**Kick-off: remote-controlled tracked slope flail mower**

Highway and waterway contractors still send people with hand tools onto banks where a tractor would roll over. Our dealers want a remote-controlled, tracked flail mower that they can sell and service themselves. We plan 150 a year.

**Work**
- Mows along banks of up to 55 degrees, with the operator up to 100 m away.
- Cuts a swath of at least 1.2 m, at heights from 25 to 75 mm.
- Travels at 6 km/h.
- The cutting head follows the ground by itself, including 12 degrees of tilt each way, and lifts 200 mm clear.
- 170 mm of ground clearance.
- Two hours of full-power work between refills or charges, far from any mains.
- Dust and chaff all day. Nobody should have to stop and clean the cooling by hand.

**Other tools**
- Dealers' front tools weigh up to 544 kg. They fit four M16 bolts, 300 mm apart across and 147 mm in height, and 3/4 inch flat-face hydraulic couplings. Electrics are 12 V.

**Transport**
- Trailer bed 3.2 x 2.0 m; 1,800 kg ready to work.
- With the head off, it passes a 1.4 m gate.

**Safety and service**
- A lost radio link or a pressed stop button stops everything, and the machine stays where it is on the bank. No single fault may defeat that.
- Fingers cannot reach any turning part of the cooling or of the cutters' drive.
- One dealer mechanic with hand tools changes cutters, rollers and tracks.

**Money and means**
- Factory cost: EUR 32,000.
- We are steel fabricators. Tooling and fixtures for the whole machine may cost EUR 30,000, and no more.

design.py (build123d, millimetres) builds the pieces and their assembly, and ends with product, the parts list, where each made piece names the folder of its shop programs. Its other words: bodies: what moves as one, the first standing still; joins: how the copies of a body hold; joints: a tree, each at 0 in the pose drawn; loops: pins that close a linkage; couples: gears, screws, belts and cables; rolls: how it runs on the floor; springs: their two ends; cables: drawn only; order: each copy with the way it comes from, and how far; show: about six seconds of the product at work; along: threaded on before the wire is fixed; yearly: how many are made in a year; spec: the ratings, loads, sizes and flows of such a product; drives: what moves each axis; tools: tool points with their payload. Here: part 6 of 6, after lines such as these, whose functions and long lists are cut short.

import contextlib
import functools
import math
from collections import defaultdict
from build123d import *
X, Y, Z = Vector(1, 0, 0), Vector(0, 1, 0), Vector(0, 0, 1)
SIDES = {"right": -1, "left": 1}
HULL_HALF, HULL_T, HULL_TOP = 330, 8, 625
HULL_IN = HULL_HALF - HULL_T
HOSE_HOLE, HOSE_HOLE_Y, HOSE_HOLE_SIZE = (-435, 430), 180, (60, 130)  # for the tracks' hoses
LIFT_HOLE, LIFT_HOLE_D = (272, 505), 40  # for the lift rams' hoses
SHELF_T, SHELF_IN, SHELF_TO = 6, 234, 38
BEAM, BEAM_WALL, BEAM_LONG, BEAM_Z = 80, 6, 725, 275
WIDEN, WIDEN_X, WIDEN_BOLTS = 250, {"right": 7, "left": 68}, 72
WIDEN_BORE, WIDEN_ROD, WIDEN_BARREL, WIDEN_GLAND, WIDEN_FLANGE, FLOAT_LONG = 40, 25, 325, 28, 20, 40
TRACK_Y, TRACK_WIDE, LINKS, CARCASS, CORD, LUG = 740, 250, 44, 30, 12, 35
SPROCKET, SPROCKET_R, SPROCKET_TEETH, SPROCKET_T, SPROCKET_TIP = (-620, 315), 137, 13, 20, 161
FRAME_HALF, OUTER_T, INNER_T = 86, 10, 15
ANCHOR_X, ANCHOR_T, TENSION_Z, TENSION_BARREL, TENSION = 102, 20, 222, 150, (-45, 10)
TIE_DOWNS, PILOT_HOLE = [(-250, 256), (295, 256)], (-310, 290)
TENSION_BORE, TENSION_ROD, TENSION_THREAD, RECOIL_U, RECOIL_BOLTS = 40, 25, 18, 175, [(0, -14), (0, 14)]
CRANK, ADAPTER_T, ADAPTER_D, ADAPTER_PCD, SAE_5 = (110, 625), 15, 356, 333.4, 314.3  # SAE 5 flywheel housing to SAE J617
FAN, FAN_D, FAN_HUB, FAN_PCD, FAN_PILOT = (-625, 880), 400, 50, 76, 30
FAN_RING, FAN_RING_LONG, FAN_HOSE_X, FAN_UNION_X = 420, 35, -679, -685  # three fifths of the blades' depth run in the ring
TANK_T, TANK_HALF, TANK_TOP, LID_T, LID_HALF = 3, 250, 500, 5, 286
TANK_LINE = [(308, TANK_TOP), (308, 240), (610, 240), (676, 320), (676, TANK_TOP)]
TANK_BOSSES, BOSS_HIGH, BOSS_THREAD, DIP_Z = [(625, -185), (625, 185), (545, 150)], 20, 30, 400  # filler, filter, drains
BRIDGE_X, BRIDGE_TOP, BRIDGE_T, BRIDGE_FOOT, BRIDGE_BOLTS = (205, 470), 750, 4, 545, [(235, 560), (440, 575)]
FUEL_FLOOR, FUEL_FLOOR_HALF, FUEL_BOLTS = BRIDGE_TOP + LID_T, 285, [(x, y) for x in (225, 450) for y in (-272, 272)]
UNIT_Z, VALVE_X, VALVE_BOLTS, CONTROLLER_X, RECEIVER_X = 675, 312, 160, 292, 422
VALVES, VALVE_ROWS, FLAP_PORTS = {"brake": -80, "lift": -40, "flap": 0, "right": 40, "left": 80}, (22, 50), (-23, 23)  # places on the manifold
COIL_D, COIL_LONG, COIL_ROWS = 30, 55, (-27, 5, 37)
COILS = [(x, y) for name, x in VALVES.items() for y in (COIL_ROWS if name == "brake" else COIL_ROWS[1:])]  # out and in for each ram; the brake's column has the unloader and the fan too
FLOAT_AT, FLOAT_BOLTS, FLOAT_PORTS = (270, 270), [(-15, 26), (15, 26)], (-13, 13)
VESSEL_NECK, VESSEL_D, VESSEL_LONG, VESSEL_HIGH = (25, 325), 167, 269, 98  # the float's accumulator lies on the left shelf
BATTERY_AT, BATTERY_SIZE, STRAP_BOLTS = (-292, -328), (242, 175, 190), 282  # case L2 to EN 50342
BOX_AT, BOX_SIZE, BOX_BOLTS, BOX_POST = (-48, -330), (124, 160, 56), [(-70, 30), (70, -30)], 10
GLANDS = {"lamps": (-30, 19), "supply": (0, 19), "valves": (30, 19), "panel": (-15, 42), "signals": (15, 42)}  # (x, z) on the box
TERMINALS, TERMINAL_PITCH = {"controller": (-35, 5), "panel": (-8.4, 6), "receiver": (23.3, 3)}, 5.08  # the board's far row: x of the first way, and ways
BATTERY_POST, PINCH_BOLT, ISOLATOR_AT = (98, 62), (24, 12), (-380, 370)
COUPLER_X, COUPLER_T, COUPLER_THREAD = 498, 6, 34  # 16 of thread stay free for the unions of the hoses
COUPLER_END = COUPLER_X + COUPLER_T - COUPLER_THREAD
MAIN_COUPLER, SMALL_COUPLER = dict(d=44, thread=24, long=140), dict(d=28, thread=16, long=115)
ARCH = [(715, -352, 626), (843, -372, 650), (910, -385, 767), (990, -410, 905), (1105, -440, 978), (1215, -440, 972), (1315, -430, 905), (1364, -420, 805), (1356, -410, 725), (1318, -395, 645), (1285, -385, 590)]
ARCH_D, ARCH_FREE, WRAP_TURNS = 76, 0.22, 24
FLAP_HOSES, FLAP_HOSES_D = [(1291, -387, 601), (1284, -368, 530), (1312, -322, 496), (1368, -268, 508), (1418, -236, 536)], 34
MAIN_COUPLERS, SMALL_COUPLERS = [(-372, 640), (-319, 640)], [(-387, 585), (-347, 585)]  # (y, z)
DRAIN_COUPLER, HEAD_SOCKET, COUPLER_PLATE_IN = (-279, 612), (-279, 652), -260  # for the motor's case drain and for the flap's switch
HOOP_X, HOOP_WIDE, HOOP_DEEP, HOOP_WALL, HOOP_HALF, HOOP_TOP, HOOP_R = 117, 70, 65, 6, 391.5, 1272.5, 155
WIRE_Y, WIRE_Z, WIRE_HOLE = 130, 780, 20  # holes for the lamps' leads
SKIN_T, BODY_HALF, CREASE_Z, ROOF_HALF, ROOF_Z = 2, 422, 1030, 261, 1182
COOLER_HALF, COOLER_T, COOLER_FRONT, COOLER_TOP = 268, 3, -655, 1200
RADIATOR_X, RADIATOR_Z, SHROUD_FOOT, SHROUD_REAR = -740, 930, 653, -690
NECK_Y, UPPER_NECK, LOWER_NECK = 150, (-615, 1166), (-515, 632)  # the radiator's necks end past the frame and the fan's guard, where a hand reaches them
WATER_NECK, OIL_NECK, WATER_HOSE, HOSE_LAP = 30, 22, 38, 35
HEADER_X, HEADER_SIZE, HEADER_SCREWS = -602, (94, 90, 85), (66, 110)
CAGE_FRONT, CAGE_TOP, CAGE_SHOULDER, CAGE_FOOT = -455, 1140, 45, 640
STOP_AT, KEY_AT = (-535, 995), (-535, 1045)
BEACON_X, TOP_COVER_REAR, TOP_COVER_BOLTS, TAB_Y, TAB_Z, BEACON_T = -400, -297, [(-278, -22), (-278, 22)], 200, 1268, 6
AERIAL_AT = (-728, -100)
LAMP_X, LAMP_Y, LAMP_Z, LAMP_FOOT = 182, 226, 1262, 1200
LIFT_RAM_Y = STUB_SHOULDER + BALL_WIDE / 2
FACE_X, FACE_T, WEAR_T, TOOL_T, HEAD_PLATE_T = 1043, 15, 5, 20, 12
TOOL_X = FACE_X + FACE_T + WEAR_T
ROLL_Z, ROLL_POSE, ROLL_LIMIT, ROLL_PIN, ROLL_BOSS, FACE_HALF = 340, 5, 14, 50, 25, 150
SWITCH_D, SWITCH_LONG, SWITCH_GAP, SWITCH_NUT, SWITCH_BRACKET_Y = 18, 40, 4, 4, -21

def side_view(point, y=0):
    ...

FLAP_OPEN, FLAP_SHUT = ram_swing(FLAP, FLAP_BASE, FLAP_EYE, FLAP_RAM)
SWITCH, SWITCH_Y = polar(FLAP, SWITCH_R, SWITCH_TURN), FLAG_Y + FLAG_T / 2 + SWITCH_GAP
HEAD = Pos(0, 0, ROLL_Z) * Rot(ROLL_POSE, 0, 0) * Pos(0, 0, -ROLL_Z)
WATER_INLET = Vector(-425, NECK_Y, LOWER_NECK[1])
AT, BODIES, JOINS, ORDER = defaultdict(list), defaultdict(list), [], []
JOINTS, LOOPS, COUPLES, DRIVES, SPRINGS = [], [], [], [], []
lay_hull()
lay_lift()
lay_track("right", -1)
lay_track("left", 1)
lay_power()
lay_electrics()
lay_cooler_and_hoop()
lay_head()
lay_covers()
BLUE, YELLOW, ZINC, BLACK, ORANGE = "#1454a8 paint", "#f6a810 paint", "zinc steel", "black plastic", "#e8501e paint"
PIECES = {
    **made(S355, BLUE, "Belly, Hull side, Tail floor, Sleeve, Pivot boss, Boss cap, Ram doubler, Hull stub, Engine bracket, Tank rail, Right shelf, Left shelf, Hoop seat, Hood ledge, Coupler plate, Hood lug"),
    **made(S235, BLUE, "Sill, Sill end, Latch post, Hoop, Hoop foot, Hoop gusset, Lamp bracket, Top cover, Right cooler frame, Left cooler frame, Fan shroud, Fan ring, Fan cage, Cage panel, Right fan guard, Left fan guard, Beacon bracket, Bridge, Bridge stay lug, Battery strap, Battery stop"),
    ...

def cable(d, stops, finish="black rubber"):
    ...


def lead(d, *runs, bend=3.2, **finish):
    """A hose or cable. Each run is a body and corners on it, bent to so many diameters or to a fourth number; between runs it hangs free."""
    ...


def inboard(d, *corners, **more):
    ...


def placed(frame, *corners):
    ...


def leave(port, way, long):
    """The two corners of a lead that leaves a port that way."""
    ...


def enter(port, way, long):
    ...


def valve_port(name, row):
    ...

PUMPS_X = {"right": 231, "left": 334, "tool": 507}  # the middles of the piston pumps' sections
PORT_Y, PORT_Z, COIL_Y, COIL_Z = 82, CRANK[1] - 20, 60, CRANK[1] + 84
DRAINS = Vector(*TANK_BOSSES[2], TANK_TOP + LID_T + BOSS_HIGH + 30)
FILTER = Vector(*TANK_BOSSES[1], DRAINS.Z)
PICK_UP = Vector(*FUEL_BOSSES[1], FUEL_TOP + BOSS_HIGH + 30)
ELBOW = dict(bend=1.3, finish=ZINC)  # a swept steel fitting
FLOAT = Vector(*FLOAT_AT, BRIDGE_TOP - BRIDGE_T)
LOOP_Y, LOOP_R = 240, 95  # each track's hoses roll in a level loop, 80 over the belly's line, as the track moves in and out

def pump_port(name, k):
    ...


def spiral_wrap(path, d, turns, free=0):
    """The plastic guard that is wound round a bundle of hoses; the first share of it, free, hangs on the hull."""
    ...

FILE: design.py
def head_hoses():
    arch, branch = Spline(*ARCH), Spline(*FLAP_HOSES)
    hoses = [cable(ARCH_D, [("hull" if t < ARCH_FREE else "head", arch @ t, arch % t) for t in (0, 0.11, 0.3, 0.4, 0.5, 0.6, 0.7, 0.8, 0.9, 1)]), spiral_wrap(arch, ARCH_D, WRAP_TURNS, ARCH_FREE)]
    hoses += [cable(FLAP_HOSES_D, [("head", branch @ (k / 5), branch % (k / 5)) for k in range(6)]), spiral_wrap(branch, FLAP_HOSES_D, 12)]
    for d, spots, long, dz in ((26, MAIN_COUPLERS, MAIN_COUPLER["long"], 12), (14, SMALL_COUPLERS, SMALL_COUPLER["long"], -22)):
        for (y, z), dy in zip(spots, (-14, 14)):
            hoses.append(cable(d, [("hull", Vector(COUPLER_X + COUPLER_T + long, y, z), X), ("hull", arch @ 0.04 + Vector(0, dy, dz), arch % 0.04)]))
    hoses.append(cable(12, [("hull", Vector(COUPLER_X + COUPLER_T + SMALL_COUPLER["long"], *DRAIN_COUPLER), X), ("hull", arch @ 0.04 + Vector(0, 28, -8), Vector(1, -0.8, 0.1))]))  # the motor's case drain
    motor, ram = AT["Flail motor"][0], AT["Flap barrel"][0]
    for x in (-28, 28):
        hoses.append(lead(24, ("head", *placed(motor, (x, 0, -190), (x, 0, -225)), arch @ 0.92 + X * x / -2), **ELBOW))
    hoses.append(lead(12, ("head", *placed(motor, (70, 0, -45), (128, 0, -45), (128, 0, -85))), bend=3, finish=ZINC))
    hoses.append(lead(18, ("head", *placed(motor, (128, 0, -85), (128, 0, -125))), finish=ZINC))
    hoses.append(lead(14, ("head", *placed(motor, (128, 0, -125), (128, 0, -160)), arch @ 0.92)))
    for z, dy in ((71, 7), (179, -7)):
        hoses.append(lead(14, ("head", branch @ 0.9 + Y * dy, branch @ 1 + Y * dy), ("flap barrel", *placed(ram, (0, 66, z), (0, 58, z)))))
        hoses.append(lead(18, ("flap barrel", *placed(ram, (0, 58, z), (0, 27.5, z))), finish=ZINC))
    return hoses


def side_hoses(name, drive, drain, pilot, widening, lift):
    """To one side's track frame and lift ram; the lists are their corners in the hull."""
    side, frame, hoses = SIDES[name], f"{name} widening", []
    y, (x, z), end = side * TRACK_Y, SPROCKET, side * (TRACK_Y - FRAME_HALF - 115)
    lanes = [(12, drain, -42, 110, 30, 32, 0, 0), (22, drive[0], -14, 90, 60, 0, -22, 14), (22, drive[1], 14, 60, 50, 0, 22, 14), (10, pilot, 42, 40, 80, -32, 0, 0)]  # the last three place the motor's port
    for d, corners, lane, back, rise, dx, dz, proud in lanes:
        hole, shift = side_view(HOSE_HOLE, side * (HOSE_HOLE_Y + lane)), max(-dx, 0)
        mouth, fixed = hole - Vector(15, 0, 6), Vector(x + 2 * LOOP_R - dx, side * (LOOP_Y + shift), z + dz)
        elbow = fixed + Y * side * (32 + max(-dz, 0) * 1.2)
        hoses.append(inboard(d, *corners, hole + Vector(140, 0, 12), hole + Vector(30, 0, 12), mouth))
        hoses.append(inboard(d, mouth, hole - Vector(1, 0, 0.4) * back, Vector(min(elbow.X, -440), elbow.Y, elbow.Z + rise), elbow, fixed, **ELBOW))  # a steel pipe, close under the tail
        port = Vector(x + dx, end - side * proud, z + dz)
        hoses.append(lead(d, ("hull", *leave(fixed, Y * -side, 5)), (frame, Vector(port.X, side * (LOOP_Y + shift + WIDEN / 2), port.Z), port)))
    recoil = AT["Recoil unit"][side > 0]
    branch = placed(Pos(side_view(PILOT_HOLE, y)), (-100, side * -140, 0), (0, side * -140, 0), (0, side * -50, 0), (190, side * -50, -45))  # from the brake on to the tensioner
    hoses.append(lead(10, (frame, *leave((x + 50, end + side * 30, z), X, 50), *branch, *placed(recoil, (0, 0, -100), (0, 0, -62)))))
    hoses.append(lead(10, (frame, *placed(recoil, (25, 0, -25), (60, 0, -25)), *enter((ANCHOR_X + ANCHOR_T + 40, y, TENSION_Z + TENSION_BORE / 2 + 15), -Z, 38))))
    for row, (corners, deep) in enumerate(zip(widening, (60, WIDEN_BARREL - 35))):
        hoses.append(inboard(10, valve_port(name, row), *corners, *enter((WIDEN_X[name], side * (HULL_IN - deep), BEAM_Z + 36), -Z, 60)))
    for corners, dy, dz in zip(lift, (10, -10), (7, -7)):
        turn = side_view(LIFT_HOLE, side * (LIFT_RAM_Y + dy)) + Z * dz
        hoses.append(lead(10, ("hull", *corners, turn, turn + X * 40), (f"{name} lift barrel", *placed(AT["Lift barrel"][side > 0], (42, -side * dy, -10), (42, -side * dy, 62)))))
    return hoses


def lift_turn(row, side):
    """Where a lift hose turns toward its hole; the left ones are teed off under the valve."""
    return Vector(LIFT_HOLE[0], valve_port("lift", row).Y if side < 0 else 275, LIFT_HOLE[1] + 7 - 14 * row)


HOSES = [
    *head_hoses(),
    *side_hoses(
        "right",
        [[*leave(pump_port("right", -1), -Y, 80), (120, -170, 445)], [*leave(pump_port("right", 1), -Y, 105), (135, -196, 450)]],
        [*leave(DRAINS + Vector(-20, -10, -10), -X, 45), (390, -85, 540), (285, -130, 540), (170, -138, 460)],
        [*leave(valve_port("brake", 0), -Z, 115), (115, -225, 420)],
        [[valve_port("right", 0) - Z * 50, (295, -285, 515), (235, -270, 420)], [valve_port("right", 1) - Z * 30, (300, -235, 525), (240, -190, 430)]],
        [[valve_port("lift", row), lift_turn(row, -1)] for row in (0, 1)],
    ),
    *side_hoses(
        "left",
        [[*leave(pump_port("left", -1), Y, 80), (185, 170, 450)], [*leave(pump_port("left", 1), Y, 120), (175, 198, 450)]],
        [*leave(DRAINS + Vector(-20, 10, -10), -X, 60), (290, 140, 530), (165, 138, 460)],
        [*leave(valve_port("brake", 1), -Z, 170), (185, 130, 400), (95, 222, 405)],
        [[valve_port("left", 0) - Z * 65, (330, -225, 530), (290, -175, 515), (215, 180, 390)], [valve_port("left", 1) - Z * 35, (350, -195, 555), (295, -100, 520), (245, 15, 395)]],
        [[*leave(valve_port("lift", 0) - Z * 30, Vector(-0.6, 1, 0), 45), (190, -145, 450), lift_turn(0, 1)], [*leave(valve_port("lift", 1) - Z * 50, Y, 35), (280, -125, 515), lift_turn(1, 1)]],
    ),
    # The tool pump's loop, the flap's lines and the flail motor's case drain, to the couplers
    *(inboard(22, *leave((COUPLER_END, *at), -X, 30), (COUPLER_END - 30, at[0] + dy, at[1] + dz), **ELBOW) for at, (dy, dz) in zip(MAIN_COUPLERS, ((18, 24), (30, 0)))),
    inboard(24, *leave((COUPLER_END - 30, MAIN_COUPLERS[0][0] + 18, MAIN_COUPLERS[0][1] + 24), Vector(0, 0.6, 0.8), 70), (505, -225, 670), *enter(pump_port("tool", 1), Y, 40)),
    inboard(24, *leave((COUPLER_END - 30, MAIN_COUPLERS[1][0] + 30, MAIN_COUPLERS[1][1]), Y, 40), *enter(pump_port("tool", -1), Y, 40)),
    *(inboard(10, (VALVE_X, -HULL_HALF, UNIT_Z + dz), (VALVE_X, y - 20, UNIT_Z + dz), *enter((COUPLER_END, y, z), X, 50)) for (y, z), dz in zip(SMALL_COUPLERS, FLAP_PORTS[::-1])),
    inboard(12, *leave((COUPLER_END, *DRAIN_COUPLER), -X, 28), (COUPLER_END - 28, DRAIN_COUPLER[0], DRAIN_COUPLER[1] - 26), **ELBOW),
    inboard(12, *leave((COUPLER_END - 28, DRAIN_COUPLER[0], DRAIN_COUPLER[1] - 26), -Z, 48), (DRAINS.X, 15, 520), *enter(DRAINS - Y * 24, Y, 40)),
    # The float: to its accumulator, to both lines of the lift rams, and to the tank
    inboard(14, *leave((*VESSEL_NECK, HULL_TOP + SHELF_T + VESSEL_HIGH), X, 60), *enter(FLOAT + Vector(-42, 0, -38), X, 60)),
    *(inboard(10, FLOAT + Vector(0, y, -88), Vector(LIFT_HOLE[0], FLOAT.Y + y, lift_turn(row, 1).Z + 50), Vector(LIFT_HOLE[0], FLOAT.Y + y + 20, lift_turn(row, 1).Z)) for row, y in enumerate(FLOAT_PORTS)),
    inboard(10, *leave(FLOAT + Vector(20, -30, -76), -Z, 110), (480, 245, 530), *enter(DRAINS + Vector(0, 24, -12), -Y, 60)),
    # Charge pressure for the brakes, the tensioners and the fan
    inboard(10, *leave((PUMPS_X["right"] + 15, -72, UNIT_Z - 35), -Y, 45), (165, -125, 635), (160, -215, 690), (160, -300, 690), (VALVE_X - 105, -300, 690)),
    inboard(7, *leave((VALVE_X - 105, -270, UNIT_Z + 35), -X, 35), (130, -225, 660), (40, -212, 575), (-420, -150, 570), (-590, -30, 622), *leave((FAN_HOSE_X, 0, 625), Z, 40), *enter((FAN_UNION_X, 0, FAN[1] - 10), Z, 190)),
    # Suction of the gear pump and the charge pumps; pressure to the valves; their return and the pumps' case drain through the cooler to the filter
    # They draw from the middle of the tank's floor, which a half-full tank covers on any bank of 55 degrees
    inboard(26, *leave((FILTER.X, FILTER.Y, DIP_Z), -Z, 120), (510, 45, TANK_LINE[1][1] + TANK_T + 13)),
    cable(25, [("hull", FILTER + Vector(0, -42, 3), -Y), ("hull", Vector(FILTER.X, 38, 592), -Y)]),
    inboard(25, *leave(FILTER + Vector(-41, 10, 0), -X, 165), (350, 190, 635), (265, 180, 650), *enter((PUMPS_X["right"], 72, 650), -Y, 55)),
    inboard(16, *leave(FILTER + Vector(-118, 10, 0), Z, 90), (PUMPS_X["tool"], 72, DRAINS.Z + 90)),
    inboard(16, *leave((FILTER.X, -38, CRANK[1]), -Y, 70), (545, -205, 695), *enter((VALVE_X + 105, -258, UNIT_Z + 30), -X, 30)),
    inboard(20, *leave((VALVE_X - 105, -258, UNIT_Z - 10), -X, 60), (50, -245, 605), (-420, -195, 625), *enter(side_view(LOWER_NECK, -NECK_Y), -X, 30)),
    inboard(16, *leave((PUMPS_X["right"] - 20, -72, UNIT_Z - 10), -Y, 40), *enter((VALVE_X - 130, -258, UNIT_Z - 10), -Y, 30)),
    inboard(14, *leave((PUMPS_X["tool"] - 20, 72, 670), Y, 45), *enter((PUMPS_X["left"] + 20, 72, 670), -Y, 50)),
    inboard(20, *leave(side_view(UPPER_NECK, -NECK_Y), X, 212), (-260, -195, 1015), (95, -155, 940), (170, 300, 830), (505, 288, 800), (520, 285, 640), *enter(FILTER + Vector(-25, 34, 0), Vector(0.6, -0.8, 0), 45)),
    # Coolant, air and fuel; the last hose lies in the tank, and its weight follows the fuel down a bank
    inboard(WATER_HOSE, *leave(side_view(UPPER_NECK, NECK_Y) - X * HOSE_LAP, X, 120), *enter((-360, 90, 1040 - HOSE_LAP), -Z, 126 + HOSE_LAP)),
    inboard(WATER_HOSE, side_view(LOWER_NECK, NECK_Y) - X * HOSE_LAP, WATER_INLET + X * HOSE_LAP),
    inboard(6, (RADIATOR_X + 68, 80, RADIATOR_Z + 243), (HEADER_X, 80, RADIATOR_Z + 243), *enter((HEADER_X, HEADER_SIZE[1] / 2, CAGE_TOP + 72), -Y, 35)),
    inboard(16, *leave((HEADER_X + 10, -HEADER_SIZE[1] / 2, CAGE_TOP + 16), -Y, 60), (-420, -90, CAGE_TOP + 16), *enter((-420, -30, FAN[1] + 46), Vector(0, 0.55, -0.84), 70)),
    inboard(45, (-147, 95, 1085), (-57, 95, 1085)),
    inboard(10, *leave(PICK_UP + Vector(-20, -10, 0), -X, 95), (115, -160, 840), *enter((-35, -160, 840), -X, 60)),
    inboard(8, *leave(PICK_UP + Vector(-20, 10, 0), -X, 110), (90, -125, 820), (0, -180, 755), *enter((-210, -160, 750), -X, 55)),
    inboard(10, *leave(PICK_UP + Z * 4, -Z, PICK_UP.Z - FUEL_FLOOR - 1), Vector(PICK_UP.X + 60, PICK_UP.Y, FUEL_FLOOR + 5)),
]

# Supply: one 12 V rail, from the 60 Ah battery and the 65 A alternator. The isolator lies in the minus lead; the fuses sit on the plus post.
#   Starter, 160 A for seconds, and alternator: 25 mm2 behind the 200 A fuse, with the engine block as their return. A strap earths the hull.
#   Relay board, behind the 30 A fuse: F1, 15 A, feeds the key switch and the lamp relay K3; F2, 7.5 A, feeds the stop relays K1 and K2, whose contacts lie in series.
#   Stop circuit, in two channels: the controller holds K1 through one contact of the stop button, and the receiver's watchdog holds K2 through the other.
#   Either cuts the stop rail, so that the pumps centre, the brakes go on, the unloader opens and the fuel solenoid shuts. Both relays are force-guided:
#   the controller arms again only after their resting contacts have shown both open, and on a new start command.
#   Controller, on CAN with the receiver. From the stop rail, 6.1 A: two solenoids of 1.2 A for each track's pump and for the tool pump (rotor), one of each pair at a time;
#   coils of 1 A for the brake release and the unloader; the fuel solenoid, 0.5 A. From the key's rail, three at a time: two coils of 1 A each for lift, flap and both widening rams,
#   one for the float, and one that reverses the fan every ten minutes; throttle and start relay in the engine's lead.
#   Its inputs: the lift rams' pressure and its own tilt sensor, by which it sets the float; both stop channels, coolant temperature and oil pressure. No axis has an encoder.
#   Flap switch, from the key's rail, 30 mA, by four cores through the head's socket: the rotor reverses only while both its outputs are on. An open flap, a cut lead or a pulled plug stops it.
#   Lamps, 2 x 2.3 A, and beacon, 1.5 A: K3. Every load of the board and the controller has both cores in its sheath.
# Ties, clips, tees and ring terminals are not drawn
RED, BOX = dict(finish="red rubber"), Vector(*BOX_AT, HULL_TOP + SHELF_T)
PLUS, MINUS = (Vector(BATTERY_AT[0] + k * BATTERY_POST[0], BATTERY_AT[1] + BATTERY_POST[1], BOX.Z + BATTERY_SIZE[2] - 4) for k in (1, -1))
PLUG, RECEIVER_PLUG, STARTER = Vector(CONTROLLER_X, HULL_IN + 18, UNIT_Z + 66), Vector(RECEIVER_X, HULL_IN + 20, UNIT_Z + 64), Vector(-130, 152, 700)
SUPPLY_SPLIT, LAMP_SPLIT, PANEL_SPLIT, LOOM_Y, LOOM_Z = Vector(-48, -158, 710), Vector(-20, -300, 760), Vector(-440, -200, STOP_AT[1]), 135, 735


def from_box(gland, long):
    """From the relay board, out through a gland."""
    u, z = GLANDS[gland]
    return leave(BOX + Vector(u, 62, z), Y, long)


def cores(gland, *terminals):
    (u, z), ways = GLANDS[gland], [first + k * TERMINAL_PITCH for first, count in map(TERMINALS.get, terminals) for k in range(count)]
    return [inboard(1.5, *placed(Pos(BOX), (u, 62, z), (u, 50, z), (x, -40, z), (x, -70, z), (x, -70, 16), (x, -61, 16))) for x in ways]


def from_plug(dx, high):
    """From the controller's socket up, and back to the gap behind the bridge."""
    return [*leave(PLUG + X * dx, Z, high), Vector(186, PLUG.Y, PLUG.Z + high)]


def drops(side, ends):
    """From a loom that runs forward under the bridge, to coils and sensors."""
    return [inboard(5, (x, side * LOOM_Y, LOOM_Z), (x, side * LOOM_Y, z), (x, y, z)) for x, y, z in ends]


def switch_lead():
    """From the flap's switch over the shell, and inside both wraps to its plug."""
    arch, branch, plug = Spline(*ARCH), Spline(*FLAP_HOSES), side_view(SWITCH, SWITCH_Y + SWITCH_LONG + 7) - X * 30
    wire = lead(5, ("head", *placed(HEAD, *leave(plug, -X, 20), (1560, 0, 505), (1530, -60, 487), (1470, -170, 492)), branch @ 1 + (branch % 1) * 25, branch @ 1))
    stops = [("head", branch @ (k / 5), -(branch % (k / 5))) for k in range(4, -1, -1)]
    stops += [("hull" if t < ARCH_FREE else "head", arch @ t, -(arch % t)) for t in (0.9, 0.8, 0.7, 0.6, 0.5, 0.4, 0.3, 0.11)]
    stops += [("hull", arch @ 0 + Vector(0, 16, 26), -(arch % 0)), ("hull", Vector(COUPLER_X + COUPLER_T + 50, *HEAD_SOCKET), -X)]
    wire["through"] += cable(5, stops)["through"]
    return wire


def lamp_lead(side):
    dy, y = 3.2 * side, side * WIRE_Y
    hoop = [(HOOP_X, dy - HOOP_HALF, WIRE_Z), (HOOP_X, dy - HOOP_HALF, HOOP_TOP - dy, HOOP_R - 2 * dy), (HOOP_X, -WIRE_Y - 60, HOOP_TOP - dy), (HOOP_X, y, HOOP_TOP)]
    return inboard(6, LAMP_SPLIT, (10, dy - HOOP_HALF, WIRE_Z), *hoop, (LAMP_X - 4, y, HOOP_TOP), (LAMP_X - 4, side * (LAMP_Y - 62), HOOP_TOP - 4))


WIRES = [
    # Battery, isolator, starter, alternator and earth strap
    inboard(12, *leave(PLUS + Vector(20, 8, 18), X, 60), (135, -120, 860), (150, 140, 835), (-15, 165, 780), *enter(STARTER + X * 14, -Z, 35), **RED),
    inboard(8, *leave((-300, 165, 815), X, 95), *enter(STARTER, -Z, 55), **RED),
    inboard(12, *leave(MINUS, Z, 55), (-450, -225, 850), (-505, -105, 580), (-495, 175, 595), (-440, 265, 660), *enter((ISOLATOR_AT[0], ISOLATOR_AT[1] - 23, 660), Y, 20)),
    inboard(12, *leave((ISOLATOR_AT[0] + 23, ISOLATOR_AT[1], 660), X, 65), *enter((-250, 115, 660), -Y, 60)),
    inboard(8, *leave((131, 154, 561), X, 30), *enter(side_view(BRIDGE_BOLTS[0], HULL_HALF - 20), Y, 30)),
    # The board's supply, whose cores part for the fuse and the engine block
    inboard(8, *from_box("supply", 110), SUPPLY_SPLIT),
    inboard(4, *leave(SUPPLY_SPLIT, Z, 10), (-105, -250, 800), *enter(PLUS + Vector(20, -10, 18), -X, 30), **RED),
    inboard(4, *leave(SUPPLY_SPLIT, Z, 20), (SUPPLY_SPLIT.X, -115, SUPPLY_SPLIT.Z + 20)),
    # The controller's supply and signals, its link to the receiver, the engine's lead, and the looms to the coils
    inboard(9, *from_box("valves", 75), (15, -190, 690), (150, -170, 745), (172, 100, 765), *from_plug(-32, 35)[::-1]),
    inboard(8, *from_box("signals", 65), (45, -175, 740), (160, -140, 765), (178, 100, 778), *from_plug(-19, 46)[::-1]),
    *cores("signals", "controller", "receiver"),
    inboard(8, *leave(PLUG + X * 33, Z, 40), *enter(RECEIVER_PLUG, -Z, 42)),
    inboard(10, *from_plug(-6, 57), (110, 215, 790), (-15, 185, 805), *enter((-60, 115, 810), -Y, 40)),
    inboard(10, *from_plug(7, 68), (190, 100, 792), (165, -LOOM_Y, LOOM_Z), (PUMPS_X["tool"], -LOOM_Y, LOOM_Z)),
    inboard(8, *from_plug(20, 79), (160, 230, 750), (165, LOOM_Y, LOOM_Z), (PUMPS_X["tool"], LOOM_Y, LOOM_Z)),
    *(drop for side in SIDES.values() for drop in drops(side, [(x, side * COIL_Y, COIL_Z) for x in PUMPS_X.values()])),
    *drops(-1, [(VALVE_X + x, BRIDGE_T - HULL_IN + 70 + COIL_LONG, UNIT_Z + z) for x, z in COILS]),
    *drops(1, [tuple(FLOAT + Vector(x, -44 - COIL_LONG, z)) for x, z in ((-12, -34), (16, -60))]),
    # The flap's switch, and from its socket into the right loom
    switch_lead(),
    inboard(5, *leave((COUPLER_X + COUPLER_T - 18, *HEAD_SOCKET), -X, 20), (466, -255, 660), (450, -190, 690), (450, -LOOM_Y, LOOM_Z)),
    # Stop button, key switch, aerial, beacon and lamps
    inboard(8, *from_box("panel", 70), (-140, -200, 740), (-285, -205, 865), *enter(PANEL_SPLIT, -X, 15)),
    *cores("panel", "panel"),
    *(inboard(5, *leave(PANEL_SPLIT, -X, 20), *enter((x, 46 - COOLER_HALF, z), -Y, 30)) for x, z in (STOP_AT, KEY_AT)),
    inboard(5, *leave(RECEIVER_PLUG + X * 7, Z, 95), (190, 335, 845), (165, 60, 880), (145, -160, 880), (-265, -170, 980), (-445, -110, 1150), *enter((AERIAL_AT[0] + 6, AERIAL_AT[1], COOLER_TOP - 10), -X, 95)),
    inboard(8, *from_box("lamps", 75), (-40, -210, 695), *enter(LAMP_SPLIT, -Y, 15)),
    inboard(6, *leave(LAMP_SPLIT, Z, 25), (-160, -240, 875), (-355, -180, 980), *enter((BEACON_X, -29, ROOF_Z + 14), Y, 25)),
    *(lamp_lead(side) for side in SIDES.values()),
]
CABLES = HOSES + WIRES

product = {
    "name": "Remote-controlled tracked slope flail mower",
    "yearly": 150,
    "pieces": PIECES,
    "bodies": dict(BODIES),
    # Welds are MAG fillets; the vents are bonded with panel adhesive after painting.
    # Screws in tapped holes and plain nuts get threadlocker; the bolts of the wheel drives and sprockets are of class 10.9, and the drives' washers of 300 HV.
    "joins": JOINS,
    "joints": JOINTS,
    "loops": LOOPS,
    "couples": COUPLES,
    "springs": SPRINGS,
    "drives": DRIVES,
    "tools": [{"on": "Tool plate-1", "at": [TOOL_X + TOOL_T, 0, ROLL_Z], "payload_kg": 544}],
    "rolls": {"along": [1, 0, 0], "wheels": []},
    "cables": CABLES,
    "order": ORDER,
    "show": [
        {"move": {"lift": 16, "flap": FLAP_SHUT, "right widening": -WIDEN, "left widening": -WIDEN, "head": -ROLL_POSE}, "seconds": 1.5},
        {"move": {"right widening": 0, "left widening": 0, "flail motor": 720}, "seconds": 1},
        {"move": {"lift": 0, "flap": 0, "head": 0, "flail motor": 1800}, "seconds": 1.5},
        {"light": True, "seconds": 0.2},
        {"move": {"roll": 900, "right track": 346, "left track": 346, "flail motor": 4320}, "seconds": 2.5, "steady": True},
    ],
    "spec": {"grams": 1505000, "volts": 12, "loads": [{"on": "Tool plate-1", "newtons": 5340, "way": [0, 0, -1]}]},
}
